Subject: a hydrogen-powered drone for our laboratory

We run a polytechnic's fuel cell laboratory and need a hexacopter that flies on hydrogen, so that students can measure a stack under real flight loads. With our partner schools we would take five a year.

We want an 800 mm folding airframe (motor to motor, nominal) with retracting landing gear. It must pass our test cage's gate, so it may measure 1.3 m at most across the turning propellers. Take-off mass must stay under 9 kg. It carries our 2 litre cylinder, 112 mm in diameter, which weighs 1.4 kg with its regulator and supplies hydrogen at 0.5 bar.

The stack must give 1,200 W and feed a 22.2 V supply. It should hover on hydrogen alone. If the gas fails, the craft needs at least 90 seconds in the air to land. Full thrust should be at least 1.7 times the take-off weight. Students will open the stack to change cells. The hydrogen must shut off when power is lost. One action by hand must stop all rotors while the fuel cell's electronics stay on.

Without the cylinder, the craft must pack into a 650 mm cube with no wire unplugged. We hang instruments underneath, so we need 200 mm of free height on the ground. In flight the legs must rise clear of the instruments' level view within 5 seconds. Expect landings at three times the craft's weight, level on both sides. The compass must sit at least 150 mm above the main power wiring. We fly in dry weather, 5 to 30 °C.

The builder is a small drone workshop. In house or through suppliers it has welding, turning, composite lay-up, circuit boards, milling, casting, plastic and metal printing, moulding, sheet cutting and bending, and surface treatment.

## Design

**1. What hover asks of 1,200 W**

The craft's pieces add up to 6.8 kg, and I allow 0.4 kg for wires and hoses. With the 1.4 kg cylinder that makes 8.6 kg, or 14.1 N per rotor. Low disc loading saves power, so the propellers should be as large as the airframe allows. The closest rotor centres are 393 mm apart. A 15 inch propeller (381 mm) leaves 12 mm, and a 16 inch one (406 mm) would overlap its neighbour.

Ideal hover power is 6 × 14.1 N × 7.1 m/s = 601 W. At 45 % overall efficiency, plus avionics, that is about 1,345 W, more than the stack gives. A 13 inch propeller would raise the ideal power to 693 W and widen that gap.

**2. Motors, and enough yaw**

I estimate 0.022 N m of torque per newton of thrust. Hover then takes 0.31 N m from a direct-drive 4114 motor rated at 0.35 N m. Its 0.55 N m peak gives about 25 N.

Each rotor leans 7° inward and 3° sideways, alternating. The sideways lean adds 14.1 N × sin 3° × 0.4 m = 0.30 N m of yaw, about as much as the propeller's own reaction.

A 10 g blade with its centre of mass at 88 mm pulls 760 N at 8,900 rpm. Its 4 mm shoulder screw is held at both ends, in the 7075 hub and in a 2 mm strap. Pressure in the 5 mm thick eye is 38 MPa.

**3. A stack that stays below 60 V**

Each cell has 38.7 cm² of working area. At 0.45 A/cm² and 0.62 V, 112 cells give 1,209 W. All in series they would reach about 106 V unloaded. Two halves of 56 in parallel stay near 53 V, and give 35 V and 35 A under load. That suits a bought step-down converter for 30 to 60 V.

Ten M3 rods clamp the 215 mm pile, each through disc springs that press with 190 N: 1,900 N in all. The springs follow the pile as it settles, and a spanner undoes the rods.

The cells give off about 1,230 W of heat. Carrying that away with a 28 K rise takes 131 m³/h. Six 60 mm fans must each move 22 m³/h, against 72 m³/h in free air.

**4. A battery for climbs and for landing**

The six motors can draw 6 × 23 = 138 A. The stack gives 48 A through the converter, and a six-cell 2.2 Ah pack adds 90 A, or 41 C of its rated 45 C. The converter holds the bus at no more than 24.6 V, and a current sensor limits charging. Hover on the pack alone takes 1,345 W / 22.2 V = 61 A, which 90 % charge holds for about 117 s. A slow 100 A fuse sits at the pack: it passes the 90 A of a climb, and for some seconds the 138 A of full thrust without gas. That is 63 C, beyond the pack's rating, so thrust must be limited when the gas fails, or a stronger pack fitted.

**5. Cylinder left, stack right**

A cylinder slung below would take up the instruments' space. Instead, a hexagonal cage carries the cylinder in two lined half-round seats on the left and the stack on the right, so they partly balance. Fitting the cylinder still moves the centre of mass by about 1.4 × 121 / 8.6 = 20 mm.

- The cage is 168 mm in radius. At the stack's ends its floor reaches 106 mm from the middle, and the stack's cells reach 101 mm.
- The bay is 146 mm high. End plate, gas barbs and the bends of the gas tubes take most of it.
- Floor, roof and uprights are 3 mm phenolic laminate with tabs and captive nuts, which needs no bending or tooling.

**6. Arms that fold outside the cage**

A fold within the 168 mm corners would swing the arm into the cage, so the fold lies at 190 mm. The pin sits 4 mm below the section's middle, and thrust (25 N × 215 mm = 5.4 N m) presses the butt faces together above it. A swinging latch only has to carry the arm's weight, and its jolt on landing. Its 7° wedge locks itself.

A plain nylon arm would bend about 12 mm at full thrust. Two bonded 0.8 mm skins of 7075 add about 14 times the nylon's stiffness where they run. Wires pass through the fold with 11 mm of slack stored in the root.

**7. Legs that land on a stop, not on gears**

At three times its weight, each leg takes 127 N at 127 mm from its pivot: 16.1 N m. A servo on the pivot would have to hold that with 2 N m. I use a crank and link that fold past dead centre onto a stop pin. The link pulls with 16.1 N m / 14.7 mm = 1,100 N, which is about 66 MPa in its narrower eye. That force passes 0.5 mm from the crank's axis, and the stop takes the remaining torque.

Lifting a level leg takes about 0.24 N m, less at the crank, and a spring helps. The servo is rated at 0.65 N m. Half a turn of the crank takes 3 s and swings the leg 75°. Legs and skids are carbon tube.

The instruments hang on a nylon plate under the gear bridge, below the leads that cross there. Four screws hold it to the bridge's cheeks, and it has twelve M3 holes.

**8. Gas off, rotors off**

The supply valve is closed at rest. A purge valve vents through a hose to the left. Pulling a loop key above the frame opens all six arm switches, while the stack controller stays on the bus. The key sits amid turning propellers, so a transmitter switch opens the same six: the receiver's stop channel has its own lead to the power board, past the flight controller. A lost signal leaves them closed, so that the craft can still land.

**9. Compass on a folding mast**

The compass stands about 195 mm above the top plate. At 723 mm the craft is then too tall for the crate, so the mast tips level.

**10. Making**

At five craft a year, moulds don't pay.

- **Nylon powder printing (PA12):** arms, roots, blade holders, shroud, mast joints, puck, valve rail, instruments' plate, tees and collars. Fold bores are reamed afterwards.
- **Laser cutting:** cage parts, 7075 skins, latches and motor plates, copper collectors, rubber and silicone sheets. Gear cheeks and hub straps are laser blanks with holes finished in a jig.
- **Routing:** the 2 mm phenolic top plate.
- **Circuit boards (FR4):** the power board, which is also the lower centre plate, and the stack controller.
- **Milling and turning:** end plates, heat sinks, hubs, gear blocks, links, leg sockets, brass cranks, mast cap and spring posts.
- **Bought:** motors, speed controllers, blades, cell plates and membranes, converter, battery, fuse, fans, valves, servos, tubes, avionics, plugs and fasteners.

**11. Assembly and service**

1. Join one gear cheek to its dowelled blocks, hang the legs, and close the bridge with the second cheek. Add servos, springs and the instruments' plate, then the floor.
2. Pile the cells on the front end plate's guide rods, clamp them, and test for leaks.
3. Fit stack, shroud with fans, converter, controller and valves.
4. Add cradles, end stop, corner post, battery and roof.
5. Build and wire each arm with its root on the bench. Plug its leads in through the top plate's window and bolt it between the centre plates.
6. Bolt the rotor frame to the roof by six feet. Fit the mast, and connect the battery last.

To reach the stack, part the leads, hoses and cylinder straps, lift off the rotor frame, then the roof. To lift it out, take down the controller, undo the drained stack's two leads at the converter's screw terminals, take down the converter, which covers a shroud screw, unscrew stack and shroud, and slide the shroud to the left.

**12. Check against the brief**

- 800 mm nominal: met. The motor seats lie on 807 mm and the propeller centres on 795 mm.
- Width under 1.3 m: met, about 1,175 mm.
- Take-off mass under 9 kg: 8.6 kg estimated without instruments, to be weighed.
- Cylinder: met in size. The lined seats fit 112 mm. Whether its 0.5 bar feeds the stack at full power isn't shown: the pressure lost in valve, hoses and cells has to be worked out.
- 1,200 W: 1,209 W calculated, to be tested.
- 22.2 V supply: met. The stack's 35 to 53 V lie within the converter's 30 to 60 V, and its 24.6 V stays under the 25.2 V of six full cells.
- Hover on hydrogen alone: missed by about 210 W. The converter passes 1,173 W and the fans may take 36 W, against 1,345 W needed. The battery fills the gap, but only for some 2 minutes before the craft must land. More cells of this size can't close it in this cage. It would take 70 in each half: 1,209 W × 140/112 × 0.97 = 1,466 W, against about 1,440 W with fans and added weight. Unloaded they would reach about 53 V × 70/56 = 66 V, beyond the converter's 60 V, and they need 49 mm more room, which the floor doesn't have. A stack of larger cells with its converter, and a lighter craft, have to be worked out, and hover must be tested.
- 90 s to land: about 117 s calculated with the pack at 90 % charge, to be tested. Hover drains the pack by about 210 W, so after some 3 minutes less than 90 s is left. The flight controller must therefore be set to start landing at 75 % charge. That gives 97 s, but only without instruments and if the pack can be emptied at 22.2 V. This is too little in hand, so a larger pack has to be worked out.
- Thrust 1.7 times weight: about 1.76 estimated without instruments, to be tested.
- Cells changeable: met, with no solder to undo, since an iron could light leftover hydrogen. The stack's two leads sit in the converter's screw terminals, and the lead that joins its ends has enough slack for the rear collector to slip off its guide rods. A spanner's spark could light the gas too, so a 1 kΩ resistor across the converter's input first drains the stack, until a meter shows no voltage.
- Gas shut-off: met, since the supply valve closes without current. Rotor stop: met, by the transmitter's switch from outside the propellers.
- 650 mm cube: met, about 560 mm across and 560 mm high, with no wire unplugged.
- 200 mm beneath: met, about 269 mm under the instruments' plate and the lowest fan leads, and 245 mm under the vent hose's end.
- Level view: met for the legs in 3 s. The soft vent hose still hangs below the gear bridge at the left, and its end must be led out above the instruments' plate.
- Landing at three times weight: to be tested.
- Compass: met, about 175 mm above the highest supply leads, which lie in the arms, and 157 mm above the motors' phase leads, against 150 mm.
- Cooling at 30 °C: the air should leave at about 58 °C, to be tested.
- Flight at 5 °C: not shown. The cold pack's current and charge, and the stack's start, need a test.

Weak spots: the large power shortfall in hover, a cage whose right side hangs on one corner post (its strength at full thrust and on landing is still to be calculated), and the instruments' mass, which isn't in the 8.6 kg. The thrust leaves about 0.3 kg for them. The buyer must name their mass, and it needs a new hover sum.

The model below still has the 1,200 W stack, which can't carry hover. I won't release it without a stack that can, its tests of hover and voltage, and the hover sum with instruments.

design.py (build123d, millimetres) builds the pieces and their assembly, and ends with product, the parts list, where each made piece names the folder of its shop programs. Its other words: bodies: what moves as one, the first standing still; joins: how the copies of a body hold; joints: a tree, each at 0 in the pose drawn; stops: copies that meet at the end of a range; loops: pins that close a linkage; springs: their two ends; cables: drawn only; order: each copy with the way it comes from, and how far; show: about six seconds of the product at work; yearly: how many are made in a year; spec: the ratings, loads, sizes and flows of such a product; drives: what moves each axis; tools: tool points with their payload; balances: it walks, flies, swims or balances. Part 1 of 4:

FILE: design.py
"""Hydrogen fuel cell hexacopter: an 800 mm folding airframe, a stack in a hexagonal cage, and a retracting gear."""

import math

from build123d import *


# ---- Screws and holes
PITCH = {2: 0.4, 2.5: 0.45, 3: 0.5, 5: 0.8}
CLEAR = {2: 2.2, 2.5: 2.7, 3: 3.2}
CAP_HEAD = {2: (3.8, 2, 1.5), 2.5: (4.5, 2.5, 2), 3: (5.5, 3, 2.5)}  # across, high, key
BUTTON_HEAD = {2.5: (4.7, 1.4, 1.5), 3: (5.7, 1.65, 2)}
PAN_HEAD = {2.9: (5.5, 2.4), 3.5: (6.6, 2.9)}
PILOT = {2.9: 2.3, 3.5: 2.8}  # for thread-forming screws in nylon
NUT_AF, NUT_H, LOCK_NUT_H = 5.5, 2.4, 4
WASHER_D, WASHER_T, WAVE_GAP, WAVE_PRESS = 7, 0.5, 0.6, 0.1  # a wave spring is drawn flat, that far into each face that it presses
PRESS, BOND, LEAD_IN, CHAMFER = 0.03, 0.04, 0.3, 0.5  # PRESS and BOND on the diameter; BOND is the room for retaining compound

# ---- Centre frame
ARMS, FRAME_R, FRAME_EDGE = 6, 120, 25
FRAME_Z, FRAME_GAP, CARBON_T, BOARD_T = 495, 20, 2, 1.6
DECK_Z = FRAME_Z + FRAME_GAP + CARBON_T
PILLAR_R, PILLAR_D = 110, 6
WINDOW_R, WINDOW_D = 88, 26  # cable windows between the arms
ROOT_BOLTS = [(108, -14), (108, 14)]
PEG_R, PEG_D, PEG_SLOT = 116, 3.8, 4.2  # each root's peg slides into a notch in the board's rim
FEED_PIN_R, FEED_R, SIGNAL_PAD = 58, 72, (72, 13)  # pins and mouth of each arm's power socket, and its throttle socket
FEED_PIN_D, FEED_PIN_HOLE = 1.7, 1.9
FINGER_R, FINGER_WINDOW = 74, (24, 36)  # in the top plate, over both sockets
BUS_PADS = {"battery": [(-30, 22), (-14, 22)], "stack": [(22, 14), (22, 30)], "charge": [(10, -20), (14, -4)], "test": [(-8, -30), (-14, -14)],
            "ground": [(30, -27), (38, -13)]}  # plus and minus
SERVICE_PAD, RIBBON_PAD, KEY_PAD, STOP_PAD = (-53, 31), (0, 62), (53, 31), (50, -10)

# ---- Arms: x runs outward from the fold, z is square to the arm
FOLD_R, FOLD_Z, DIHEDRAL, TWIST = 190, 511.5, 7, 3
FOLD_W, FOLD_H, FOLD_RANGE = 36, 15, 90
FOLD_PIN_Z, FOLD_PIN_D, KNUCKLE_R, KNUCKLE_W, FOLD_PLAY = -4, 3, 3.5, 22, 0.4
FOLD_BORE, KNURL, KNURL_L = 3.05, 0.1, 6  # the arm's bore, and what a knurl adds to a pin's diameter
FOLD_HEAD, CHIN_L, CHIN_W, CHIN_H = (5.5, 1), 12, 16, 5.5  # the folded arm rests on the chin, 9 below the pin
ROOT_ROWS = [(93, 42), (FRAME_R, 46)]  # radius, width
HATCH_R, HATCH = 135, (24, 22)  # under the wires' slack
ROOT_NECK, ROOT_WALL, EDGE_R = (-30, 39, 17), 2.5, 1.5
BOSS_D = 8
FOOT_R, FOOT_L, FOOT_W, FOOT_SEAT = 158, 16, 20, 18
WIRE_SLOT, WIRE_SLOT_AT, WIRE_FLARE, FOLD_WIRE_Z = (8, 5.2), (8, 2.4), 0.8, 3.2  # each side of the latch screw
GRIP_T, GRIP_WIRE_Z, GRIP_SIGNAL_Y, GRIP_SQUEEZE, GRIP_SLIT = 3, 5.5, 7.5, 1, 0.5  # cord grip in the root's mouth
ARM_T, SKIN_T = 12.4, 0.8
ARM_ROWS = [(0, FOLD_W, FOLD_H), (16, 35, FOLD_H), (26, 34, ARM_T), (170, 25, ARM_T), (188, 24, 8)]  # x, width, height
TUNNEL_ROWS = [(14, 25, 10), (26, 25, 7), (170, 16, 7), (186, 15, 4.4), (196, 15, 4.4)]
SKIN_FROM, SKIN_TO, SKIN_W = 28, 168, (29, 21)
TRUSS_FROM, TRUSS_PITCH, TRUSS_BAYS = 76, 16, 6
MOTOR_X, RING_D, RING_BORE, RING_T = 215, 63, 45, 8
LATCH_X, LATCH_REACH, LATCH_T, LATCH_SWING, STUD_D = -12, 21, 3, 40, 11
LATCH_HUB, LATCH_HEAD, LATCH_HEAD_AT, LATCH_POST_D, LATCH_PLAY = 9.5, 14, (19, 7.5), 4, 0.3  # the head at a radius and an angle
LATCH_HOOK, LATCH_CAP_D, LATCH_CAP_T = 7, 15, 1
LATCH_CAM, LATCH_TAKE_UP, LATCH_ROOM = 2.5, 14, 2  # the slot lies off centre: it draws in 0.6 in the last 14 degrees, and has as much again in hand
HOLDER_X, HOLDER_T, HOLDER_TOP, HOLDER_W, HOLDER_FLARE = 55, 7, 50, (21, 29), (30, 39)
HOLDER_Z, LUG_W = ARM_T / 2 + HOLDER_T / 2, 8
HOLDER_SLOT, HOLDER_RIB = 4, 4

# ---- Motor seat: two plates hold the arm's ring between rubber dampers
DAMPER_R, DAMPER_D, DAMPER_NECK, DAMPER_H, DAMPER_BORE = 26.5, 9.5, 7, 18, 4
SEAT_D, SEAT_T = 62, 1.5
MOTOR_Z = DAMPER_H / 2 + SEAT_T
SINK_T, SINK_BODY_D, SINK_BODY_H, SINK_TOOTH_H, SINK_TOOTH_D = 1.5, 59, 3.5, 3.5, (50, 57)
SINK_GROOVES, SINK_GROOVE_W = (-24.5, -12, -7.2, -2.4, 2.4, 7.2, 12, 24.5), 3
SINK_TEETH, SINK_TOOTH_STEP, SINK_GAP = 5, 11, 2.5
ESC_D, ESC_SCREW_Y, PAD_T, SHIM_D, SHIM_T = 41, 17, 1, 4.5, 0.8  # the shims limit the pad's squeeze
ESC_FEED, ESC_SIGNAL, ESC_PHASES = [(-15, 6.5), (-15, -6.5)], (-15, 0), [(15, -8), (16.5, 0), (15, 8)]
TAIL_ROOM_D, TAIL_ROOM_DEPTH = 5, 1  # in pad and sink, under the soldered leads
ESC_CAPACITORS, ESC_CAPACITOR = [(-2, -6), (-2, 6)], (10, 10)  # 330 uF each

# ---- Motor 4114
CAN_D, CAN_Z = 46, (4.5, 25.5)
BASE_D, BASE_T, BASE_SEAT_D, BASE_TUBE_D, BASE_H = 43, 4, 15, 12, 22.5
MOTOR_BOLT_R, VENT_R, VENT_D, CLIP_ROOM = 12.5, 14.5, 8, 10  # four M3 on a 25 circle
SHAFT_D, SHAFT_PLAY, CLIP_D, SHAFT_TAIL, SHAFT_PILOT = 4, 0.05, 7, 2, 3
STATOR_D, STATOR_H, STATOR_Z, SLOTS, AIR_GAP, COIL_R, COIL_END = 41, 14, 8, 18, 0.3, (11.5, 18.8), 3
BELL_UNDER, BELL_RIM, BELL_TOP, BELL_CROWN_D, BELL_BOSS_D, BELL_THREAD = 26, 28, 30.5, 42, 18, 6.5
BELL_SLOTS, BELL_SLOT_W, BELL_SLOT_R = 8, 6, (13, 17.5)

# ---- Propeller 15 x 5.2 inch. At full speed a blade pulls 760 N: 38 MPa on its shoulder screw, which hub and strap both carry
PIVOT_R, HUB_W, HUB_T, HUB_SCREW_R, BLADE_ROOT_D, BLADE_ROOT_T = 23, 10, 4.5, 6, 11, 5
SHOULDER_D, SHOULDER_L, SHOULDER_THREAD, SHOULDER_HEAD = 4, 10, 4, (6, 3, 2)  # the head: across, high, key
BLADE_BORE, BLADE_WASHER, HUB_STRAP_T = 4.05, (9, 4.2), 2
HUB_H = HUB_T + BLADE_ROOT_T + 2 * WASHER_T + WAVE_GAP
SHOULDER_SEAT = HUB_H + HUB_STRAP_T - SHOULDER_L
BLADE_Z = BELL_TOP + HUB_T + WASHER_T + BLADE_ROOT_T / 2
BLADE_FOLD, BLADE_DROP, TRAILING_T = 95, 3, 0.8
BLADE_SWING = {"leading": 235, "trailing": 211}  # from the holder until that edge meets hub or bell
BLADE_ROWS = [(2, 4.5, 4.5, 0, 4.7, 0), (9, 5, 5, 4, 4.8, 0), (17, 6.5, 8, 14, 4.6, 0.5), (30, 10, 15, 21, 3.8, 1.3), (50, 12.5, 19.5, 17, 3.2, 1.9),
              (80, 12, 17, 12, 2.6, 2.4), (115, 10, 13, 9, 1.8, 2.8), (146, 8, 8.5, 7.5, 1.5, BLADE_DROP), (160, 6.8, 6.8, 7, 1.3, BLADE_DROP),
              (167.5, 4.5, 4.5, 6.5, 1.2, BLADE_DROP)]  # from the pivot, ahead, behind, pitch angle, thickness, drop

# ---- Mast and avionics
MAST_AT, MAST_PIVOT, MAST_D, PUCK_Z, PUCK_D = (0, -62), 13, 4, 716, 55
FORK_BASE, FORK_T, FORK_EAR, MAST_KNUCKLE, MAST_SOCKET, FORK_SCREW_Y = (18, 28), 8, 4, 8, (6, 20), 10.5
CAP_D, CAP_T, CAP_STEM_D, CAP_H, CAP_BORE_H = 24, 1.5, 6.5, 13, 9
PUCK_BOWL, PUCK_DOME, PUCK_WALL, GPS_SIZE = 5.5, 6.5, 1.2, (25, 25, 7)
FLIGHT_SIZE, RECEIVER_SIZE, MODULE_SIZE = (54, 40, 13), (22, 40, 9), (24, 36, 9)
RECEIVER_AT, MODULE_AT = (44, -4), (-48, -4)
AERIALS = [((-52, -74), 200), ((66, 72), 10)]  # place and heading
AERIAL_L, AERIAL_RISE = 22, 40

# ---- Cage
CAGE_R, CAGE_T, FLOOR_Z, CAGE_H = 168, 3, 330, 146
BAY_Z = FLOOR_Z + CAGE_T
ROOF_Z = BAY_Z + CAGE_H
CRADLE_Y, CRADLE_FROM, CYLINDER_AT, CYLINDER_R = 94, -113, (-121, 407), 57
POST_X, POST_W, CORNER_X, WEB_Y, WEB_W = -30, 32, 145, -11, 20
CRADLE_SCREWS, CRADLE_TAB_X = (-101, -42), -72
TAB_W, POST_TAB_W, POST_TAB_Y, SPINE_H, TAB_PLAY = 16, 6, 10, 90, 0.4
T_SLOT_DEPTH, T_NUT_DEPTH = 10, 3.5
LINER_T, LINER_LEG, LINER_WRAP = 1, 4, 156  # clear edge trim in the seats
BAND_X, BAND_Y, BAND_W, BAND_BAR = -90, 68, 16, 9  # the cylinder's straps, each round a bar between two slots in floor and roof
END_STOP_AT, END_STOP_FOOT, END_STOP_W = (-90, 100), 24, 16  # takes the cylinder's shoulder, beside its regulator
ROOF_WINDOWS = [(0, 0, 100, 110), (-100, 0, 60, 90), (25, 100, 70, 50), (25, -100, 70, 50), (92, 22, 44, 80)]  # x, y, length, width
FLOOR_WINDOWS = [(-29, 30, 32, 21), (-34, -38, 26, 21), (90, 0, 22, 150), (-118, 10, 36, 56), (20, 0, 50, 70)]

# ---- Stack: x across, y up, z along the pile
STACK_X, STACK_Z, CELLS = 76, 393, 56  # two halves in parallel; 39 cm2 at 0.45 A/cm2 and 0.62 V a cell give 35 V, 35 A, 1200 W
CELL_W, CELL_H, PLATE_T, MEA_T, FOIL_T, COLLECTOR_T, END_T, END_W = 50, 102, 1.3, 0.45, 1, 0.5, 6, 50
GASKET_T, GASKET_SQUEEZE, SEAL_SQUEEZE = 0.3, 0.08, 0.1
PILE, PILE_PLAY = (CELLS + 1) * PLATE_T + CELLS * MEA_T + 2 * GASKET_T, 4  # tie rods, guide rods and the floor's slots take a stack that much longer or shorter
STACK_HALF = 1.5 * COLLECTOR_T + PILE + FOIL_T - SEAL_SQUEEZE + END_T
HEADER_Y, HEADER_L, HEADER_W, HEADER_DEPTH = 47, 36, 3, 4  # hydrogen headers
AIR_WAYS, AIR_PITCH, AIR_W, AIR_DEPTH = 27, 3.2, 2.5, 0.9
FIELD, GAS_WAYS, GAS_PITCH, GAS_W, GAS_DEPTH, PORTS, PORT_W = (45, 86), 12, 3.9, 2, 0.2, 8, 0.8  # the working area and its hydrogen ways
GUIDES, GUIDE_D, GUIDE_HOLE, GUIDE_SEAT = [(-22, -HEADER_Y), (22, -HEADER_Y)], 2, 2.1, 4  # insulating rods that line the pile up
ROD_Y, ROD_PITCH, SIDE_ROD, EAR_R, END_TOP, ROD_L, ROD_OUT = 54, 13, (28, 19), 4, 53.5, 235, 4
DISC_D, DISCS, DISCS_L = 8, 20, 9  # disc springs on each rod, 12 long when free: they follow the pile for 3 mm
RODS = [(x, y) for y in (-ROD_Y, ROD_Y) for x in (-ROD_PITCH, 0, ROD_PITCH)] + [(a * SIDE_ROD[0], b * SIDE_ROD[1]) for a in (-1, 1) for b in (-1, 1)]
INLETS, OUTLETS, STACK_FOOT_X = (-19.5, -6.5, 6.5, 19.5), (-6.5, 6.5), 20
TAG_L, TAG_W, TAG_Y, STACK_SCREW_DEPTH, INLET_DEPTH = 13, 20, 36, 6, 4
BARB_HEX, BARB_L = 4.5, 9
THERMISTOR_SIZE, THERMISTOR_X, THERMISTOR_CELL = (6, 2, 2), 19, 22  # bonded under the pile on its air inlet side
SHROUD_X, SHROUD_KNEE, SHROUD_H, SHROUD_WALL = (13, 49), 24, 124, 1.5
SHROUD_MOUTH, FOAM_T, FOAM_W = 88, 3, 6  # foam strips seal the mouth on the cells, squeezed to 2
SHROUD_SCREWS = [(35, -96), (35, 96)]
FAN_S, FAN_T, FAN_P, FAN_HOLE, FAN_FLANGE, FAN_BORE, FAN_HUB, FAN_BLADES, FAN_STRUT = 60, 25, 50, 4.3, 4, 57, 31, 7, 3
FAN_STEP = 60.5
FANS = [(a * FAN_STEP, SHROUD_H / 2 + b * FAN_STEP / 2) for a in (-1, 0, 1) for b in (-1, 1)]  # y, and height above the floor

# ---- Gas and power fittings
VALVE_L, VALVE_W, VALVE_SCREW_X, FITTING_L, FITTING_D = 34, 16, 9, 35, 9
PURGE_AT, SUPPLY_AT = (-51, -155, 321), (15, 134, BAY_Z + VALVE_W / 2)
RAIL_X, RAIL_SIZE, RAIL_SCREWS, TIE_X = (-97, 2), (8, 6), [(-72, -134), (-48, -134)], (-92, -6)
MANIFOLD_AT, MANIFOLD_SIZE, MANIFOLD_SCREW_X = (STACK_X, -42), (50, 14, 13), 13
COUPLING_AT = (-62, 178, 385)  # on its hose, beside the cylinder's regulator
CONTROL_AT, CONTROL_SIZE, CONTROL_HOLES, CONTROL_GAP = (19, -76), (86, 56), (78, 36), 8
CONVERTER_W, CONVERTER_FLANGE, CONVERTER_BODY, CONVERTER_FINS, STANDOFF_L, STANDOFF_STUD = 66, 2, 11, (17, 4, 1.2, 8), 20, 6  # fins: count, pitch, thick, high
TERMINALS, TERMINAL_Z, TERMINAL_D, TERMINAL_L = {"stack": (-28, -14), "bus": (14, 28)}, 6.5, 7.5, 4  # plus and minus
CONTROL_PLUGS = {**{f"fan {k + 1}": (25 - 10 * k, 23) for k in range(len(FANS))}, "data": (37, 9), "supply": (37, 1), "purge": (37, -7), "power": (19, -22),
                 "converter": (0, -23), "thermistor": (-26, -23), "current": (-36, -3), "pack": (-36, 6)}
SENSOR_AT, SENSOR_SIZE, SENSOR_BORE = (-53, 34, 319.5), (8, 14, 17), 6  # round the battery's plus lead
BATTERY_AT, BATTERY_SIZE, STRAP_X, STRAP_W, STRAP_T = (-24, 67), (104, 40, 38), (-54, 2), 12, 1
FUSE_D, FUSE_L = 13, 42  # in the battery's plus lead, on the pack's end
BUS_HOLE, FEED_HOLE, PHASE_HOLE = 4.4, 2, 1.8  # for soldered leads
MAIN_WIRE, ARM_WIRE, PHASE_WIRE, SHEATHED, SIGNAL_WIRE, GAS_TUBE = 5.5, 3, 2.3, 2.2, 1.5, (4, 6)  # 10, 16 and 18 AWG in silicone; thin cores in a sheath
XT90, XT60, XT30 = (21, 10, 22, 11), (16, 8, 14, 7.2), (10.2, 5.2, 10, 5)  # wide, thick, long, between the pins

# ---- Gear: the right leg; the left one is the same, turned half round
TRACK, LEG_L, SPLAY, LEG_D, SKID_D, SKID_L, TUBE_WALL = 425, 300, 25, 22, 16, 440, 1
SKID_CAP_D, SKID_CAP_L, SKID_CAP_END, SKID_CAP_BORE = 25, 30, 5, 15.6
PIVOT = (TRACK / 2 - LEG_L * math.sin(math.radians(SPLAY)), SKID_CAP_D / 2 + LEG_L * math.cos(math.radians(SPLAY)))
SOCKET_D, SOCKET_L, SOCKET_FLOOR, SOCKET_TOP, LEG_BOLT_Z, LEG_PIN_D = 27, 46, 16, 23, 32, 5
LEG_SWING, LEVER, LEVER_LEAN, CRANK, LINK, OVER_CENTRE = 75, 18, 15, 11, 25, 5
EYE_R, LINK_W, LINK_T, LINK_PIN_D, FORK_W, FORK_FLOOR = 4.5, 8, 5.8, 4, 6.2, 9.3
CRANK_PIN_D, CRANK_PIN_L, CRANK_GAP = 5, 20, 6
JOURNAL_D, JOURNAL_L, CRANK_HUB_R, CRANK_L, SPLINE_D, SPLINE_L = 10, 4.6, 7, 15.4, 5.9, 3.3
CHEEK_Y, CHEEK_T, BUSH_D, BUSH_FLANGE, BUSH_T = 14, 4, 7, 11, 1
LEG_PIN_L, LEG_PIN_THREAD, PIVOT_WASHER = 37, 7, (10, 0.8)
BLOCK_X, BLOCK_T, BLOCK_WING, BLOCK_WING_T, BLOCK_H, BLOCK_SCREW_Y, BLOCK_SCREW_Z = 66, 14, 45, 5, 21, 38, (9, 16.5)
BLOCK_SCREW_DEPTH, POST_COLLAR_D = 7, 6
DOWEL_D, DOWEL_L, DOWEL_SLIP, DOWEL_AT = 3, 10, 0.02, (4, 13)  # one in each face of a block, outboard of its middle and below the floor
DOWEL_SEAT = DOWEL_L - CHEEK_T + CHAMFER
CHEEK_TOP, CHEEK_WAIST, CHEEK_HEEL, CHEEK_NOSE = FLOOR_Z - BLOCK_WING_T, (34, 305), (58, 272), (132, 302)
INSTRUMENT_L, INSTRUMENT_T, INSTRUMENT_WALL, INSTRUMENT_H = 140, 3, 2.5, 15
INSTRUMENT_SCREWS = [(-64, 279), (64, 279)]  # inboard of the legs' sockets
SERVO_SIZE, SERVO_AXIS, SERVO_EARS, SERVO_HOLES, SERVO_UP, SERVO_GAP = (40.4, 20, 36.7), 10.1, (54.5, 2.5), (49.5, 10), 10, 10
SERVO_COLLAR, SERVO_SPLINE_H, SPLINE_ROOT_D, SPLINE_TEETH, SPLINE_PLAY = (13, 1.6), 3.8, 5.3, 25, 0.04  # the 25T servo spline
ANCHOR, COLLAR_Z, COLLAR_D, COLLAR_H = (96, 296), 165, 27, 10
SPRING_D, SPRING_WIRE, SPRING_BODY, SPRING_POST_D, SPRING_NECK_D, SPRING_OUT = 6, 0.8, 76, 4, 3, 3.5
TEE_D, TEE_H, TEE_SLEEVE_D, TEE_SLEEVE_L, TEE_SEAT, TEE_SCREW = 26, 30, 20.5, 40, 10, (15.5, 14)
SLIT, CLAMP_PLAY, PINCH_W = 1.2, 0.04, 13

UP, DOWN = (Align.CENTER, Align.CENTER, Align.MIN), (Align.CENTER, Align.CENTER, Align.MAX)
CUT = Mode.SUBTRACT


def polar(r, angle, centre=(0, 0)):
    return centre[0] + r * math.cos(math.radians(angle)), centre[1] + r * math.sin(math.radians(angle))


def ring_of(r, count, start=0):
    return [polar(r, start + 360 * k / count) for k in range(count)]


def turned_round(points, count=ARMS):
    """The points of one arm, repeated for all."""
    return [polar(math.hypot(x, y), math.degrees(math.atan2(y, x)) + 360 * k / count) for k in range(count) for x, y in points]


# The leg's four-bar: crank and link fold past their dead centre, so that the leg's load presses the crank on its stop pin
LEVER_EYE = polar(LEVER, 90 - LEVER_LEAN)
LEVER_PIN = polar(LEVER, 90 + SPLAY - LEVER_LEAN, PIVOT)
DEAD_CENTRE = SPLAY - LEVER_LEAN + LEG_SWING / 2
CRANK_AT = polar(math.sqrt(LINK**2 - polar(CRANK, OVER_CENTRE)[1] ** 2) - polar(CRANK, OVER_CENTRE)[0], DEAD_CENTRE, LEVER_PIN)
CRANK_ANGLE = DEAD_CENTRE - OVER_CENTRE
CRANK_PIN = polar(CRANK, CRANK_ANGLE, CRANK_AT)
STOP_D, STOP_L = 3, 10
STOP_PIN = polar(EYE_R + STOP_D / 2, CRANK_ANGLE - 90 + math.degrees(math.asin((CRANK_HUB_R - EYE_R) / CRANK)), CRANK_PIN)
SERVO_MID = SERVO_SIZE[0] / 2 - SERVO_AXIS
SERVO_SCREWS = [(CRANK_AT[0] + SERVO_MID + a * SERVO_HOLES[0] / 2, CRANK_AT[1] + b * SERVO_HOLES[1] / 2) for a in (-1, 1) for b in (-1, 1)]
SPRING_END = polar(COLLAR_Z, SPLAY - 90, PIVOT)
SPRING_L = math.dist(ANCHOR, SPRING_END)
DAMPERS, MOTOR_BOLTS, VENTS = ring_of(DAMPER_R, 4, 45), ring_of(MOTOR_BOLT_R, 4), ring_of(VENT_R, 4, 45)
ESC_SCREWS = [(0, -ESC_SCREW_Y), (0, ESC_SCREW_Y)]
HUB_SCREWS, BLADE_PIVOTS = [(0, HUB_SCREW_R), (0, -HUB_SCREW_R)], [(0, PIVOT_R), (0, -PIVOT_R)]
PILLARS = ring_of(PILLAR_R, ARMS, 30)
FORK_SCREWS = [(0, -FORK_SCREW_Y), (0, FORK_SCREW_Y)]
CAGE_SCREWS = [(x, s * CRADLE_Y) for s in (-1, 1) for x in CRADLE_SCREWS] + [(POST_X + CAGE_T / 2, s * CRADLE_Y) for s in (-1, 1)] + [(CORNER_X + CAGE_T / 2, 0)]
GEAR_SCREWS = [(a * BLOCK_X, b * BLOCK_SCREW_Y) for a in (1, -1) for b in (-1, 1)]
STACK_SCREWS = [(STACK_X + a * STACK_FOOT_X, b * (STACK_HALF - END_T / 2)) for b in (-1, 1) for a in (-1, 1)]
CONTROL_SCREWS = [(CONTROL_AT[0] + a * CONTROL_HOLES[0] / 2, CONTROL_AT[1] + b * CONTROL_HOLES[1] / 2) for a in (-1, 1) for b in (-1, 1)]
SUPPLY_SCREWS = [(SUPPLY_AT[0] + a * VALVE_SCREW_X, SUPPLY_AT[1]) for a in (-1, 1)]
MANIFOLD_SCREWS = [(MANIFOLD_AT[0] + a * MANIFOLD_SCREW_X, MANIFOLD_AT[1]) for a in (-1, 1)]
FAN_SCREWS = [(y + a * FAN_P / 2, z + a * FAN_P / 2) for y, z in FANS for a in (-1, 1)]


# ---- Features that many pieces share

def rod(d, start, end, mode=Mode.ADD):
    """A round boss or hole from one point to another."""
    span = Vector(end) - Vector(start)
    with Locations(Plane(start, z_dir=span)):
        Cylinder(d / 2, span.length, align=UP, mode=mode)


def discs(d, z0, z1, places=((0, 0),), mode=Mode.ADD):
    """Upright bosses or holes."""
    with Locations(*[(x, y, z0) for x, y in places]):
        Cylinder(d / 2, z1 - z0, align=UP, mode=mode)


def slab(xs, ys, zs, mode=Mode.ADD):
    """A pad or pocket between limits."""
    with Locations((sum(xs) / 2, sum(ys) / 2, sum(zs) / 2)):
        Box(abs(xs[1] - xs[0]), abs(ys[1] - ys[0]), abs(zs[1] - zs[0]), mode=mode)


def holes(d, places):
    """Round holes in the sketch."""
    with Locations(*places):
        Circle(d / 2, mode=CUT)


def tapped(d, depth, mouth, inward):
    """A blind thread, with its core hole three pitches deeper."""
    mouth, inward = Vector(mouth), Vector(inward)
    rod(d, mouth, mouth + inward * depth, CUT)
    rod(d - PITCH[d], mouth, mouth + inward * (depth + 3 * PITCH[d]), CUT)


def lead_in(d, mouth, inward, size=CHAMFER):
    """A chamfer in a hole's mouth."""
    with Locations(Plane(mouth, z_dir=inward)):
        Cone(d / 2 + size, d / 2, size, align=UP, mode=CUT)


def turn(profile, mode=Mode.ADD):
    """Revolves (radius, z) corners about z."""
    with BuildSketch(Plane.XZ, mode=Mode.PRIVATE) as half:
        Polygon(*profile, align=None)
    revolve(half.sketch, Axis.Z, mode=mode)


def lever_outline(big, big_r, small, small_r):
    """Two eyes and their tangents."""
    heading = math.degrees(math.atan2(small[1] - big[1], small[0] - big[0]))
    flank = math.degrees(math.acos((big_r - small_r) / math.dist(big, small)))
    a, b = (polar(big_r, heading + s * flank, big) for s in (1, -1))
    c, d = (polar(small_r, heading + s * flank, small) for s in (-1, 1))
    with BuildSketch(mode=Mode.PRIVATE) as outline:
        with BuildLine():
            ThreePointArc(a, polar(big_r, heading + 180, big), b)
            Line(b, c)
            ThreePointArc(c, polar(small_r, heading, small), d)
            Line(d, a)
        make_face()
    return outline.sketch


def beam(rows, radius, mode=Mode.ADD):
    """A ruled loft through rounded rectangles: (place, width, height)."""
    sections = []
    for place, w, h in rows:
        with BuildSketch(Plane(place * Plane.YZ.location), mode=Mode.PRIVATE) as section:
            RectangleRounded(w, h, radius)
        sections.append(section.sketch.face())
    loft(sections, ruled=True, mode=mode)


def arm_frame(twist, below=0):
    """The arm's axes at the fold, seen from the height given."""
    return Pos(FOLD_R, 0, FOLD_Z - below) * Rot(0, -DIHEDRAL, 0) * Rot(twist, 0, 0)


def spot(place, x=0, y=0, z=0):
    return [round(v, 4) for v in (place * Pos(x, y, z)).position]


def way(place, x, y, z):
    return [round(v, 6) for v in (place * Pos(x, y, z)).position - place.position]


# ---- Centre frame

def frame_outline():
    """Both centre plates: an edge across each arm, and a window and a pillar between the arms."""
    with BuildSketch(mode=Mode.PRIVATE) as outline:
        Polygon(*turned_round([(FRAME_R, -FRAME_EDGE), (FRAME_R, FRAME_EDGE)]), align=None)
        fillet(outline.vertices(), 6)
        holes(WINDOW_D, ring_of(WINDOW_R, ARMS, 30))
        holes(CLEAR[3], turned_round(ROOT_BOLTS) + PILLARS)
    return outline.sketch


def make_top_plate():
    with BuildPart() as plate:
        with BuildSketch():
            add(frame_outline())
            holes(CLEAR[3], [(MAST_AT[0] + x, MAST_AT[1] + y) for x, y in FORK_SCREWS])
            with PolarLocations(FINGER_R, ARMS):
                RectangleRounded(*FINGER_WINDOW, 8, mode=CUT)
        extrude(amount=CARBON_T)
    return plate.part


def make_power_board():
    with BuildPart() as board:
        with BuildSketch():
            add(frame_outline())
            with PolarLocations(FRAME_R, ARMS):
                SlotCenterToCenter(2 * (FRAME_R - PEG_R), PEG_SLOT, mode=CUT)
            holes(BUS_HOLE, [place for pair in BUS_PADS.values() for place in pair])
            holes(FEED_PIN_HOLE, turned_round([(FEED_PIN_R, s * XT30[3] / 2) for s in (-1, 1)]))
        extrude(amount=BOARD_T)
    return board.part


def wire_slots(fold, end):
    """Two ways for the wires, from flared mouths in the butt face to x = end. Their floors run out on the round knuckle."""
    (w, h), (y, z) = WIRE_SLOT, WIRE_SLOT_AT
    for s in (-1, 1):
        mouth = (fold * Pos(0, s * y, z + WIRE_FLARE / 2), w + 2 * WIRE_FLARE, h + WIRE_FLARE)
        beam([mouth] + [(fold * Pos(x, s * y, z), w, h) for x in (end / 4, end)], EDGE_R, CUT)


def make_arm_root(twist):
    """Hollow beam from between the centre plates to the fold. It slides in with its arm, and its foot stands on the cage's roof."""
    fold, foot_z = arm_frame(twist, FRAME_Z), ROOF_Z + CAGE_T - FRAME_Z
    neck_x, neck_w, neck_h = ROOT_NECK
    inner = [(Pos(x, 0, FRAME_GAP / 2), w, FRAME_GAP) for x, w in ROOT_ROWS] + [(fold * Pos(neck_x, 0, (FOLD_H - neck_h) / 2), neck_w, neck_h)]
    room = [(place, w - 2 * ROOT_WALL, h - 2 * ROOT_WALL) for place, w, h in inner + [(fold * Pos(LATCH_X - 6, 0, 0), FOLD_W, FOLD_H)]]
    with BuildPart() as root:
        beam(inner + [(fold, FOLD_W, FOLD_H)], EDGE_R)
        chamfer(root.faces().sort_by(Axis.X)[0].edges(), CHAMFER)
        with BuildSketch(Plane.XY.offset(foot_z)):
            with Locations((FOOT_R, 0)):
                RectangleRounded(FOOT_L, FOOT_W, 2)
                with GridLocations(6, FOOT_W, 2, 2):  # ribs on the foot
                    Rectangle(3, 4, mode=CUT)
                with GridLocations(FOOT_L, 6, 2, 2):
                    Rectangle(4, 3, mode=CUT)
        extrude(amount=FRAME_GAP / 2 - foot_z)
        with BuildSketch(Plane(fold * Plane.XZ.location)):  # the chin
            Polygon((-KNUCKLE_R, 0), (-CHIN_L, 0), (-CHIN_L, -FOLD_H / 2), (-2 * KNUCKLE_R, -FOLD_H / 2 - CHIN_H), (-KNUCKLE_R, -FOLD_H / 2 - CHIN_H), align=None)
        extrude(amount=CHIN_W / 2, both=True)
        beam(room, EDGE_R, CUT)
        with BuildSketch():
            with Locations((HATCH_R, 0)):
                RectangleRounded(*HATCH, 6)
        extrude(amount=FRAME_GAP / 2, mode=CUT)
        wire_slots(fold, LATCH_X - 8)
        discs(BOSS_D, 0, FRAME_GAP, ROOT_BOLTS)
        discs(BOSS_D, 0, FOOT_SEAT, [(FOOT_R, 0)])
        discs(PEG_D, 0.2 - BOARD_T, 0, [(PEG_R, 0)])
        discs(CLEAR[3] + 0.1, foot_z, FRAME_GAP, ROOT_BOLTS + [(FOOT_R, 0)], CUT)
        discs(BOSS_D - 2, FOOT_SEAT, FRAME_GAP + 3, [(FOOT_R, 0)], CUT)
        with Locations(fold):
            with Locations((0, 0, FOLD_PIN_Z)):  # the arm's underside swings into this notch and stops on the chin
                Box(2 * KNUCKLE_R, 2 * FOLD_W, FOLD_H, align=DOWN, mode=CUT)
                Cylinder(KNUCKLE_R, FOLD_W, rotation=(90, 0, 0))
                Cylinder(KNUCKLE_R + FOLD_PLAY, KNUCKLE_W + 2 * FOLD_PLAY, rotation=(90, 0, 0), mode=CUT)
                Cylinder(FOLD_PIN_D / 2, 2 * FOLD_W, rotation=(90, 0, 0), mode=CUT)
            with Locations((LATCH_X, 0, FOLD_H / 2)):
                discs(STUD_D, -1, LATCH_T + WAVE_GAP)  # the latch turns on this boss
                discs(PILOT[2.9], -6.5, LATCH_T + WAVE_GAP, mode=CUT)
                with Locations((*polar(LATCH_HEAD + LATCH_POST_D / 2, 180, polar(LATCH_HEAD_AT[0], LATCH_HEAD_AT[1] + LATCH_SWING)), -1)):  # stops the open latch
                    Cylinder(LATCH_POST_D / 2, LATCH_T + 1, align=UP)
    return root.part


def make_arm_root_cw():
    return make_arm_root(-TWIST)


def make_arm_root_ccw():
    return make_arm_root(TWIST)


def make_cord_grip():
    """Slit, so that it slips over the wires. The root's mouth squeezes it shut on them."""
    wires = [(-XT30[3] / 2, ARM_WIRE), (XT30[3] / 2, ARM_WIRE), (GRIP_SIGNAL_Y, SHEATHED)]
    with BuildPart() as grip:
        with BuildSketch():
            with Locations((0, FRAME_GAP / 2)):
                RectangleRounded(ROOT_ROWS[0][1] - 2 * ROOT_WALL + GRIP_SQUEEZE, FRAME_GAP - 2 * ROOT_WALL + GRIP_SQUEEZE, EDGE_R)
            for y, d in wires:
                with Locations((y, GRIP_WIRE_Z)):
                    Circle(d / 2, mode=CUT)
                    Rectangle(GRIP_SLIT, GRIP_WIRE_Z, align=(Align.CENTER, Align.MAX), mode=CUT)
        extrude(amount=GRIP_T)
    return grip.part


# ---- Arm

def skin_outline():
    with BuildSketch(mode=Mode.PRIVATE) as outline:
        Polygon((SKIN_FROM, -SKIN_W[0] / 2), (SKIN_TO, -SKIN_W[1] / 2), (SKIN_TO, SKIN_W[1] / 2), (SKIN_FROM, SKIN_W[0] / 2), align=None)
        fillet(outline.vertices(), 3)
        with Locations((HOLDER_X, 0)):
            RectangleRounded(HOLDER_T + 3, LUG_W + 3, 2, mode=CUT)
    return outline.sketch


def make_arm():
    """Nylon truss between two bonded skins. The wires run inside it, from the fold to the motor's ring."""
    with BuildPart() as arm:
        beam([(Pos(x, 0, 0), w, h) for x, w, h in ARM_ROWS], EDGE_R)
        with BuildSketch(Plane.XY.offset(-RING_T / 2)):
            with Locations((MOTOR_X, 0)):
                Circle(RING_D / 2)
                Circle(RING_BORE / 2, mode=CUT)
                with Locations(*DAMPERS):
                    Circle(DAMPER_NECK / 2 + 2)
                    Circle(DAMPER_NECK / 2, mode=CUT)
        extrude(amount=RING_T)
        beam([(Pos(x, 0, 0), w, h) for x, w, h in TUNNEL_ROWS], EDGE_R, CUT)
        with BuildSketch():  # bays of the truss
            for k in range(TRUSS_BAYS):
                x, y = TRUSS_FROM + k * TRUSS_PITCH, 7 * (-1) ** k
                Polygon(*[(x - 11, -y), (x + 11, -y), (x, y)][:: (-1) ** k], align=None)
        extrude(amount=ARM_T, both=True, mode=CUT)
        for z in (-ARM_T / 2, ARM_T / 2 - SKIN_T):
            with BuildSketch(Plane.XY.offset(z)):
                offset(skin_outline(), TAB_PLAY)
            extrude(amount=SKIN_T, mode=CUT)
        with Locations((0, 0, FOLD_PIN_Z)):
            Cylinder(KNUCKLE_R + FOLD_PLAY, 2 * FOLD_W, rotation=(90, 0, 0), mode=CUT)
            slab((0, KNUCKLE_R + 1), (-KNUCKLE_W / 2, KNUCKLE_W / 2), (-KNUCKLE_R, KNUCKLE_R + FOLD_PLAY))
            Cylinder(KNUCKLE_R, KNUCKLE_W, rotation=(90, 0, 0))
            Cylinder(FOLD_BORE / 2, FOLD_W, rotation=(90, 0, 0), mode=CUT)
        wire_slots(Pos(0, 0, 0), TUNNEL_ROWS[0][0] + 2)
        discs(STUD_D, FOLD_H / 2, FOLD_H / 2 + LATCH_T, [(LATCH_X + LATCH_REACH, 0)])
        slab((HOLDER_X - HOLDER_T / 2, HOLDER_X + HOLDER_T / 2), (-LUG_W / 2, LUG_W / 2), (ARM_T / 2, HOLDER_Z))
        rod(HOLDER_T, (HOLDER_X, -LUG_W / 2, HOLDER_Z), (HOLDER_X, LUG_W / 2, HOLDER_Z))
        rod(CLEAR[3], (HOLDER_X, -LUG_W, HOLDER_Z), (HOLDER_X, LUG_W, HOLDER_Z), CUT)
    return arm.part


def make_arm_skin():
    with BuildPart() as skin:
        extrude(skin_outline(), SKIN_T)
    return skin.part


def make_latch():
    """Swings on the root and wedges the arm's stud toward it, at 7 degrees, which locks itself. Drawn tight: it bears on both stud and boss."""
    cam_r, shut = math.hypot(LATCH_REACH, LATCH_CAM), math.degrees(math.atan2(LATCH_CAM, LATCH_REACH))
    with BuildPart() as latch:
        with BuildSketch():
            with Locations(polar(*LATCH_HEAD_AT)):
                Circle(LATCH_HEAD)
            with Locations((LATCH_REACH, -LATCH_HOOK)):  # blunts the hook
                Rectangle(2 * LATCH_HEAD, LATCH_HEAD, align=(Align.CENTER, Align.MAX), mode=CUT)
            add(lever_outline((0, 0), LATCH_HUB, (LATCH_REACH, 0), STUD_D / 2))
            SlotArc(CenterArc((0, -LATCH_CAM), cam_r - LATCH_ROOM / 2, shut + LATCH_TAKE_UP, -LATCH_TAKE_UP - 2 * LATCH_SWING), STUD_D + LATCH_ROOM, mode=CUT)
            holes(STUD_D + LATCH_PLAY, [(LATCH_PLAY / 2, 0)])
        extrude(amount=LATCH_T)
    return latch.part


def make_blade_holder():
    """Takes both blade tips for transport, and lies down on the arm for flight. Origin on its pivot."""
    foot, top = -HOLDER_T / 2, HOLDER_TOP - HOLDER_Z
    side = [(HOLDER_W[0] / 2, foot), (HOLDER_W[0] / 2, HOLDER_FLARE[0] - HOLDER_Z), (HOLDER_W[1] / 2, HOLDER_FLARE[1] - HOLDER_Z), (HOLDER_W[1] / 2, top)]
    with BuildPart() as holder:
        with BuildSketch(Plane.YZ) as outline:
            Polygon(*side, *[(-y, z) for y, z in reversed(side)], align=None)
            fillet(outline.vertices().group_by(Axis.Y)[-1], 3)
            fillet([v for v in outline.vertices() if 0 < v.Y < top - 4], 10)
            with Locations(*[(s * (HOLDER_RIB + HOLDER_W[1]) / 2, MOTOR_Z + BLADE_Z - BLADE_DROP - HOLDER_Z) for s in (-1, 1)]):
                Rectangle(HOLDER_W[1], HOLDER_SLOT, mode=CUT)
        extrude(amount=HOLDER_T / 2, both=True)
        fillet(holder.edges().filter_by(Axis.Y).group_by(Axis.Z)[0].sort_by(Axis.X)[-1], HOLDER_T / 2 - 0.1)  # the square heel is the upright stop
        slab((-HOLDER_T, HOLDER_T), (-LUG_W / 2, LUG_W / 2 + WAVE_GAP), (foot, HOLDER_T / 2 + 0.5), CUT)
        rod(CLEAR[3], (0, -HOLDER_W[0], 0), (0, HOLDER_W[0], 0), CUT)
    return holder.part


# ---- Motor seat and speed controller

def make_damper():
    """One half: its neck enters the arm's ring."""
    head, neck, bore, r = DAMPER_D / 2, DAMPER_NECK / 2, DAMPER_BORE / 2, 1
    upper = [(bore, 0.5), (neck, 0.5), (neck, RING_T / 2), (head - r, RING_T / 2), (head, RING_T / 2 + r), (head, DAMPER_H / 2 - r), (head - r, DAMPER_H / 2), (bore, DAMPER_H / 2)]
    with BuildPart() as damper:
        turn(upper)
    return damper.part


def make_motor_plate():
    with BuildPart() as plate:
        with BuildSketch():
            Circle(SEAT_D / 2)
            holes(CLIP_ROOM, [(0, 0)])
            holes(VENT_D, VENTS)
            holes(CLEAR[3], MOTOR_BOLTS)
            holes(CLEAR[2.5], DAMPERS)
        extrude(amount=SEAT_T)
    return plate.part


def make_heat_sink():
    """z = 0 is the face that carries the controller. Fins lie below it, and stand round it between the dampers."""
    bottom, reach = -SINK_T - SINK_BODY_H, SINK_TOOTH_STEP * SINK_TEETH / 2
    with BuildPart() as sink:
        discs(SEAT_D, -SINK_T, 0)
        discs(SINK_BODY_D, bottom, -SINK_T)
        with Locations(*[(0, y, bottom) for y in SINK_GROOVES]):
            Box(SEAT_D, SINK_GROOVE_W, SINK_BODY_H, align=UP, mode=CUT)
        with BuildSketch():
            with PolarLocations(0, 4):
                Polygon((0, 0), polar(SEAT_D, -reach), polar(SEAT_D, reach), align=None)
            Circle(SINK_TOOTH_D[1] / 2, mode=Mode.INTERSECT)
            Circle(SINK_TOOTH_D[0] / 2, mode=CUT)
            for k in range(SINK_TEETH + 1):
                with PolarLocations(DAMPER_R, 4, k * SINK_TOOTH_STEP - reach):
                    Rectangle(10, SINK_GAP, mode=CUT)
        extrude(amount=SINK_TOOTH_H)
        discs(2.5, bottom, 0, DAMPERS, CUT)
        discs(2, bottom, 0, ESC_SCREWS, CUT)
        discs(TAIL_ROOM_D, -TAIL_ROOM_DEPTH, 0, ESC_FEED + ESC_PHASES, CUT)
    return sink.part


def esc_disc(thickness):
    with BuildPart() as disc:
        with BuildSketch():
            Circle(ESC_D / 2)
            holes(CLEAR[2], ESC_SCREWS)
        extrude(amount=thickness)
    return disc.part


def make_thermal_pad():
    with BuildPart() as pad:
        add(esc_disc(PAD_T))
        discs(TAIL_ROOM_D, 0, PAD_T, ESC_FEED + ESC_PHASES + ESC_SCREWS, CUT)
    return pad.part


def make_speed_controller():
    with BuildPart() as board:
        add(esc_disc(BOARD_T))
        discs(FEED_HOLE, 0, BOARD_T, ESC_FEED, CUT)
        discs(PHASE_HOLE, 0, BOARD_T, ESC_PHASES, CUT)
        discs(ESC_CAPACITOR[0], BOARD_T, BOARD_T + ESC_CAPACITOR[1], ESC_CAPACITORS)
        with Locations((8.5, 0, BOARD_T)), GridLocations(0, 6, 1, 4):  # the bridge
            Box(6, 5, 1, align=UP)
    return board.part


# ---- Motor

def make_motor_base():
    r, bore = BASE_D / 2, (SHAFT_D + SHAFT_PLAY) / 2
    with BuildPart() as base:
        turn([(bore, 0), (r - LEAD_IN, 0), (r, LEAD_IN), (r, BASE_T), (BASE_SEAT_D / 2, BASE_T), (BASE_SEAT_D / 2, STATOR_Z), (BASE_TUBE_D / 2, STATOR_Z),
              (BASE_TUBE_D / 2, BASE_H), (bore, BASE_H)])
        discs(3, 0, BASE_T, MOTOR_BOLTS, CUT)
        discs(VENT_D, 0, BASE_T, VENTS, CUT)
    return base.part


def make_winding():
    """The wound stator, whose coils show through the bell."""
    (r0, r1), z0, z1 = COIL_R, -COIL_END, STATOR_H + COIL_END
    with BuildPart() as winding:
        turn([(r0, z0 + 1), (r0 + 1, z0), (r1 - 1, z0), (r1, z0 + 1), (r1, z1 - 1), (r1 - 1, z1), (r0 + 1, z1), (r0, z1 - 1)])
        with Locations((0, 0, STATOR_H)), PolarLocations((r0 + r1) / 2, SLOTS, 180 / SLOTS):
            Box(r1 - r0 + 2, 0.7, COIL_END, align=UP, mode=CUT)
        discs(STATOR_D, 0, STATOR_H)
        discs(BASE_TUBE_D, 0, STATOR_H, mode=CUT)
    return winding.part


def make_bell():
    """Can, crown and shaft turn as one. Its radial slots pump air through the winding, and the shaft's end is the pilot for the propeller's hub."""
    r, shaft, bore, top = CAN_D / 2, SHAFT_D / 2, STATOR_D / 2 + AIR_GAP, BELL_TOP + SHAFT_PILOT
    inside = [(0, -SHAFT_TAIL), (CLIP_D / 2, -SHAFT_TAIL), (CLIP_D / 2, -SHAFT_PLAY), (shaft, -SHAFT_PLAY), (shaft, BASE_H), (BELL_BOSS_D / 2, BASE_H),
              (BELL_BOSS_D / 2, BELL_UNDER), (bore, BELL_UNDER), (bore, CAN_Z[0])]
    seam = [(r, CAN_Z[1] - LEAD_IN), (r - LEAD_IN, CAN_Z[1]), (r, CAN_Z[1] + LEAD_IN)]
    crown = [(r, BELL_RIM - 0.8), (r - 0.8, BELL_RIM), (BELL_CROWN_D / 2, BELL_RIM), (BELL_CROWN_D / 2, BELL_TOP), (shaft, BELL_TOP), (shaft, top - LEAD_IN), (shaft - LEAD_IN, top), (0, top)]
    with BuildPart() as bell:
        turn(inside + [(r - LEAD_IN, CAN_Z[0]), (r, CAN_Z[0] + LEAD_IN)] + seam + crown)
        for z, outer in ((BELL_UNDER, BELL_SLOT_R[1]), (BELL_RIM, r)):
            with BuildSketch(Plane.XY.offset(z)):
                with PolarLocations((BELL_SLOT_R[0] + outer) / 2, BELL_SLOTS, 180 / BELL_SLOTS):
                    SlotCenterToCenter(outer - BELL_SLOT_R[0], BELL_SLOT_W)
            extrude(amount=BELL_TOP - z, mode=CUT)
        discs(3, BELL_TOP - BELL_THREAD, BELL_TOP, HUB_SCREWS, CUT)
    return bell.part


# ---- Propeller

def make_propeller_hub():
    with BuildPart() as hub:
        with BuildSketch():
            SlotCenterToCenter(2 * PIVOT_R, HUB_W, rotation=90)
        extrude(amount=HUB_T)
        with BuildSketch():
            SlotCenterToCenter(2 * HUB_SCREW_R, HUB_W, rotation=90)
        extrude(amount=HUB_H)
        discs(SHAFT_D + 0.1, 0, HUB_H, mode=CUT)
        discs(CLEAR[3], 0, HUB_H, HUB_SCREWS, CUT)
        discs(3, 0, HUB_T, BLADE_PIVOTS, CUT)
        discs(SHOULDER_D, SHOULDER_SEAT, HUB_T, BLADE_PIVOTS, CUT)
    return hub.part


def make_hub_strap():
    with BuildPart() as strap:
        with BuildSketch():
            SlotCenterToCenter(2 * PIVOT_R, HUB_W, rotation=90)
            holes(CLEAR[3], HUB_SCREWS)
            holes(SHOULDER_D, BLADE_PIVOTS)
        extrude(amount=HUB_STRAP_T)
    return strap.part


def make_blade(hand):
    """Along x from its pivot. hand is 1 if it runs toward +y, counter-clockwise seen from above."""
    with BuildPart() as blade:
        for x, ahead, behind, pitch, t, drop in BLADE_ROWS:
            chord = ahead + behind
            camber = 0.03 * max(chord - 10, 0)
            stations = [(1, 0, TRAILING_T), (0.7, 0.8, (TRAILING_T + 2 * t) / 3), (0.35, 1, t), (0.1, 0.45, 0.8 * t)]  # along the chord, camber, thickness
            upper, lower = ([(hand * (ahead - f * chord), c * camber + s * w / 2) for f, c, w in stations] for s in (1, -1))
            with BuildSketch(Plane(Pos(x, 0, -drop) * Rot(hand * pitch, 0, 0) * Plane.YZ.location)):
                with BuildLine():
                    Spline(*upper, (hand * ahead, 0), *reversed(lower))
                    Line(lower[0], upper[0])
                make_face()
        loft()
        discs(BLADE_ROOT_D, -BLADE_ROOT_T / 2, BLADE_ROOT_T / 2)
        discs(BLADE_BORE, -BLADE_ROOT_T, BLADE_ROOT_T, mode=CUT)
    return blade.part


def make_blade_cw():
    return make_blade(-1)


def make_blade_ccw():
    return make_blade(1)


# ---- Mast and avionics

def make_mast_fork():
    """The screw squeezes the ears on the knuckle. The back wall stops the mast upright, the sill stops it level."""
    half, r = MAST_KNUCKLE / 2, MAST_KNUCKLE / 2
    with BuildPart() as fork:
        with BuildSketch():
            RectangleRounded(*FORK_BASE, 5)
        extrude(amount=FORK_T)
        with BuildSketch(Plane.YZ) as ear:
            Polygon((-7, FORK_T), (7, FORK_T), (7, MAST_PIVOT + 6), (-7, MAST_PIVOT + 6), align=None)
            fillet(ear.vertices().group_by(Axis.Y)[-1], 3)
        extrude(amount=half + FORK_EAR, both=True)
        slab((-half, half), (-8, r), (MAST_PIVOT - r, MAST_PIVOT + 7), CUT)
        slab((-half, half), (-r, r), (MAST_PIVOT - r - 0.5, MAST_PIVOT), CUT)
        rod(CLEAR[3], (-FORK_BASE[0], 0, MAST_PIVOT), (FORK_BASE[0], 0, MAST_PIVOT), CUT)
        discs(PILOT[2.9], 0, FORK_T, FORK_SCREWS, CUT)
    return fork.part


def make_mast_knuckle():
    with BuildPart() as knuckle:
        slab(*[(-MAST_KNUCKLE / 2, MAST_KNUCKLE / 2)] * 2, (0, MAST_SOCKET[1]))
        rod(MAST_KNUCKLE, (-MAST_KNUCKLE / 2, 0, 0), (MAST_KNUCKLE / 2, 0, 0))
        rod(CLEAR[3], (-MAST_KNUCKLE, 0, 0), (MAST_KNUCKLE, 0, 0), CUT)
        discs(MAST_D + 0.1, *MAST_SOCKET, mode=CUT)
    return knuckle.part


CAP_Z = PUCK_Z - PUCK_BOWL - CAP_H
MAST_L = CAP_Z + CAP_BORE_H - DECK_Z - MAST_PIVOT - MAST_SOCKET[0]
MAST_CAP_OUTSIDE = [(CAP_STEM_D / 2 - LEAD_IN, 0), (CAP_STEM_D / 2, LEAD_IN), (CAP_STEM_D / 2, CAP_H - CAP_T - 1.5), (CAP_STEM_D / 2 + 1.5, CAP_H - CAP_T),
                    (CAP_D / 2, CAP_H - CAP_T), (CAP_D / 2, CAP_H)]


def make_mast():
    with BuildPart() as mast:
        discs(MAST_D, 0, MAST_L)
    return mast.part


def make_mast_cap():
    with BuildPart() as cap:
        turn([(0, CAP_BORE_H), (MAST_D / 2 + 0.05, CAP_BORE_H), (MAST_D / 2 + 0.05, 0)] + MAST_CAP_OUTSIDE + [(0, CAP_H)])
    return cap.part


def puck_half(depth, flat, wall, mode):
    """A lens-shaped dish with its rim on z = 0."""
    r, sign = PUCK_D / 2 - wall, math.copysign(1, depth)
    h = depth - sign * wall
    with BuildSketch(Plane.XZ, mode=Mode.PRIVATE) as half:
        with BuildLine():
            Polyline((flat, h), (0, h), (0, 0), (r, 0))
            Spline((r, 0), (r - 3, 0.55 * h), (flat, h), tangents=[(0, sign), (-1, 0)])
        make_face()
    revolve(half.sketch, Axis.Z, mode=mode)

def make_puck_bowl():
    with BuildPart() as bowl:
        puck_half(-PUCK_BOWL, 18, 0, Mode.ADD)
        puck_half(-PUCK_BOWL, 18, PUCK_WALL + 0.3, CUT)
        with BuildSketch(Plane.XY.offset(-1)):  # spigot for the dome
            Circle(PUCK_D / 2 - PUCK_WALL - 1)
            Circle(PUCK_D / 2 - PUCK_WALL - 2.2, mode=CUT)
        extrude(amount=-2)
        extrude(bowl.faces().filter_by(Plane.XY).group_by(Axis.Z)[-2], 1.8)
        rod(3.2, (GPS_SIZE[0] / 2, 0, -2), (PUCK_D, 0, -2), CUT)
    return bowl.part


def make_puck_dome():
    with BuildPart() as dome:
        puck_half(PUCK_DOME, 6, 0, Mode.ADD)
        puck_half(PUCK_DOME, 6, PUCK_WALL, CUT)
    return dome.part


def make_case(size, radius=3):
    """A bought module in its rounded case, on foam tape."""
    with BuildPart() as case:
        with BuildSketch():
            RectangleRounded(size[0], size[1], radius)
        extrude(amount=size[2])
        chamfer(case.edges().group_by(Axis.Z)[-1], radius / 3)
    return case.part


def make_flight_controller():
    with BuildPart() as unit:
        add(make_case(FLIGHT_SIZE))
        with Locations(*[(0, s * FLIGHT_SIZE[1] / 2, FLIGHT_SIZE[2] / 2) for s in (-1, 1)]):  # rows of keyed sockets
            Box(FLIGHT_SIZE[0] - 12, 6, 7, mode=CUT)
    return unit.part


def make_aerial():
    tip = polar(AERIAL_L, AERIAL_RISE, (0, 2.5))
    with BuildPart() as aerial:
        add(make_case((12, 9, 4.5), 1.5))
        rod(3, (0, 0, 2.5), (tip[0], 0, tip[1]))
    return aerial.part



def cage_deck(windows):
    """Floor and roof: a hexagon with the uprights' slots and screw holes."""
    wide = CAGE_T + TAB_PLAY
    with BuildSketch(mode=Mode.PRIVATE) as deck:
        RegularPolygon(CAGE_R, 6)
        fillet(deck.vertices(), 4)
        holes(CLEAR[3], CAGE_SCREWS)
        with Locations((CRADLE_TAB_X, -CRADLE_Y), (CRADLE_TAB_X, CRADLE_Y)):
            Rectangle(TAB_W + TAB_PLAY, wide, mode=CUT)
        with Locations(*CAGE_SCREWS[-3:]), Locations((0, -POST_TAB_Y), (0, POST_TAB_Y)):
            Rectangle(wide, POST_TAB_W + TAB_PLAY, mode=CUT)
        with Locations((CORNER_X - WEB_W / 2 - 2, WEB_Y)):
            Rectangle(POST_TAB_W + TAB_PLAY, wide, mode=CUT)
        with Locations((END_STOP_AT[0], END_STOP_AT[1] + END_STOP_FOOT / 2)):
            Rectangle(wide, TAB_W + TAB_PLAY, mode=CUT)
        with Locations((BAND_X, 0)), GridLocations(BAND_BAR + CAGE_T, 2 * BAND_Y, 2, 2):
            Rectangle(CAGE_T, BAND_W + TAB_PLAY, mode=CUT)
        for x, y, length, width in windows:
            with Locations((x, y)):
                RectangleRounded(length, width, 10, mode=CUT)
    return deck.sketch


def make_cage_floor():
    with BuildPart() as floor:
        with BuildSketch():
            add(cage_deck(FLOOR_WINDOWS))
            holes(CLEAR[3], GEAR_SCREWS + STACK_SCREWS[:2] + SHROUD_SCREWS + CONTROL_SCREWS + RAIL_SCREWS + SUPPLY_SCREWS)
            with Locations(*STACK_SCREWS[2:]):
                SlotCenterToCenter(2 * PILE_PLAY, CLEAR[3], rotation=90, mode=CUT)
            with Locations(*[(x, BATTERY_AT[1] + s * (BATTERY_SIZE[1] + CAGE_T) / 2) for x in STRAP_X for s in (-1, 1)]):
                Rectangle(STRAP_W + TAB_PLAY, CAGE_T, mode=CUT)
        extrude(amount=CAGE_T)
    return floor.part


def make_cage_roof():
    with BuildPart() as roof:
        with BuildSketch():
            add(cage_deck(ROOF_WINDOWS))
            holes(CLEAR[3], ring_of(FOOT_R, ARMS) + MANIFOLD_SCREWS)
        extrude(amount=CAGE_T)
    return roof.part


def tabs_and_t_slots(tabs, tab_w, screws):
    """On both ends of an upright, whose height runs along y from 0."""
    for end, inward in ((0, 1), (CAGE_H, -1)):
        with Locations(*[(x, end) for x in tabs]):
            Rectangle(tab_w, 2 * CAGE_T)
        for x in screws:
            with Locations((x, end + inward * T_SLOT_DEPTH / 2)):
                Rectangle(CLEAR[3], T_SLOT_DEPTH, mode=CUT)
            with Locations((x, end + inward * (T_NUT_DEPTH + (NUT_H + TAB_PLAY) / 2))):
                Rectangle(NUT_AF + TAB_PLAY, NUT_H + TAB_PLAY, mode=CUT)


def make_cradle():
    """Takes the hydrogen cylinder from the left; two straps draw it into the lined seat. The tongue lies in the post's slot."""
    with BuildPart() as cradle:
        with BuildSketch():
            with Locations(((CRADLE_FROM + POST_X) / 2, CAGE_H / 2)):
                Rectangle(POST_X - CRADLE_FROM, CAGE_H)
            with Locations((POST_X, CAGE_H / 2)):
                Rectangle(2 * CAGE_T, SPINE_H)
            with Locations((POST_X, 0), (POST_X, CAGE_H)):  # room for the post's nuts
                Rectangle(5, 2 * T_SLOT_DEPTH, mode=CUT)
            holes(2 * CYLINDER_R, [(CYLINDER_AT[0], CYLINDER_AT[1] - BAY_Z)])
            tabs_and_t_slots([CRADLE_TAB_X], TAB_W, CRADLE_SCREWS)
        extrude(amount=CAGE_T)
    return cradle.part


def make_end_stop():
    """Stands between floor and roof on its tabs. Origin under the centre of its seat, which is the cradle's."""
    edge = CRADLE_FROM - CYLINDER_AT[0]
    with BuildPart() as stop:
        with BuildSketch():
            with Locations((0, CYLINDER_AT[1] - BAY_Z)):
                Circle(CYLINDER_R + END_STOP_W)
            with Locations((edge, 0)):
                Rectangle(CAGE_H, CAGE_H, align=Align.MIN, mode=Mode.INTERSECT)
                Rectangle(END_STOP_FOOT, CAGE_H, align=Align.MIN)
            holes(2 * CYLINDER_R, [(0, CYLINDER_AT[1] - BAY_Z)])
            tabs_and_t_slots([edge + END_STOP_FOOT / 2], TAB_W, [])
        extrude(amount=CAGE_T)
    return stop.part


def make_liner():
    """Edge trim, bent into a seat. Origin on the seat's centre."""
    r, back = CYLINDER_R, CYLINDER_R + LINER_LEG
    with BuildPart() as liner:
        with BuildSketch(Plane.XZ.rotated((0, 0, -LINER_WRAP / 2))):
            Polygon((r - LINER_T, -LINER_T), (back, -LINER_T), (back, 0), (r, 0), (r, CAGE_T), (back, CAGE_T), (back, CAGE_T + LINER_T), (r - LINER_T, CAGE_T + LINER_T), align=None)
        revolve(axis=Axis.Z, revolution_arc=LINER_WRAP)
    return liner.part
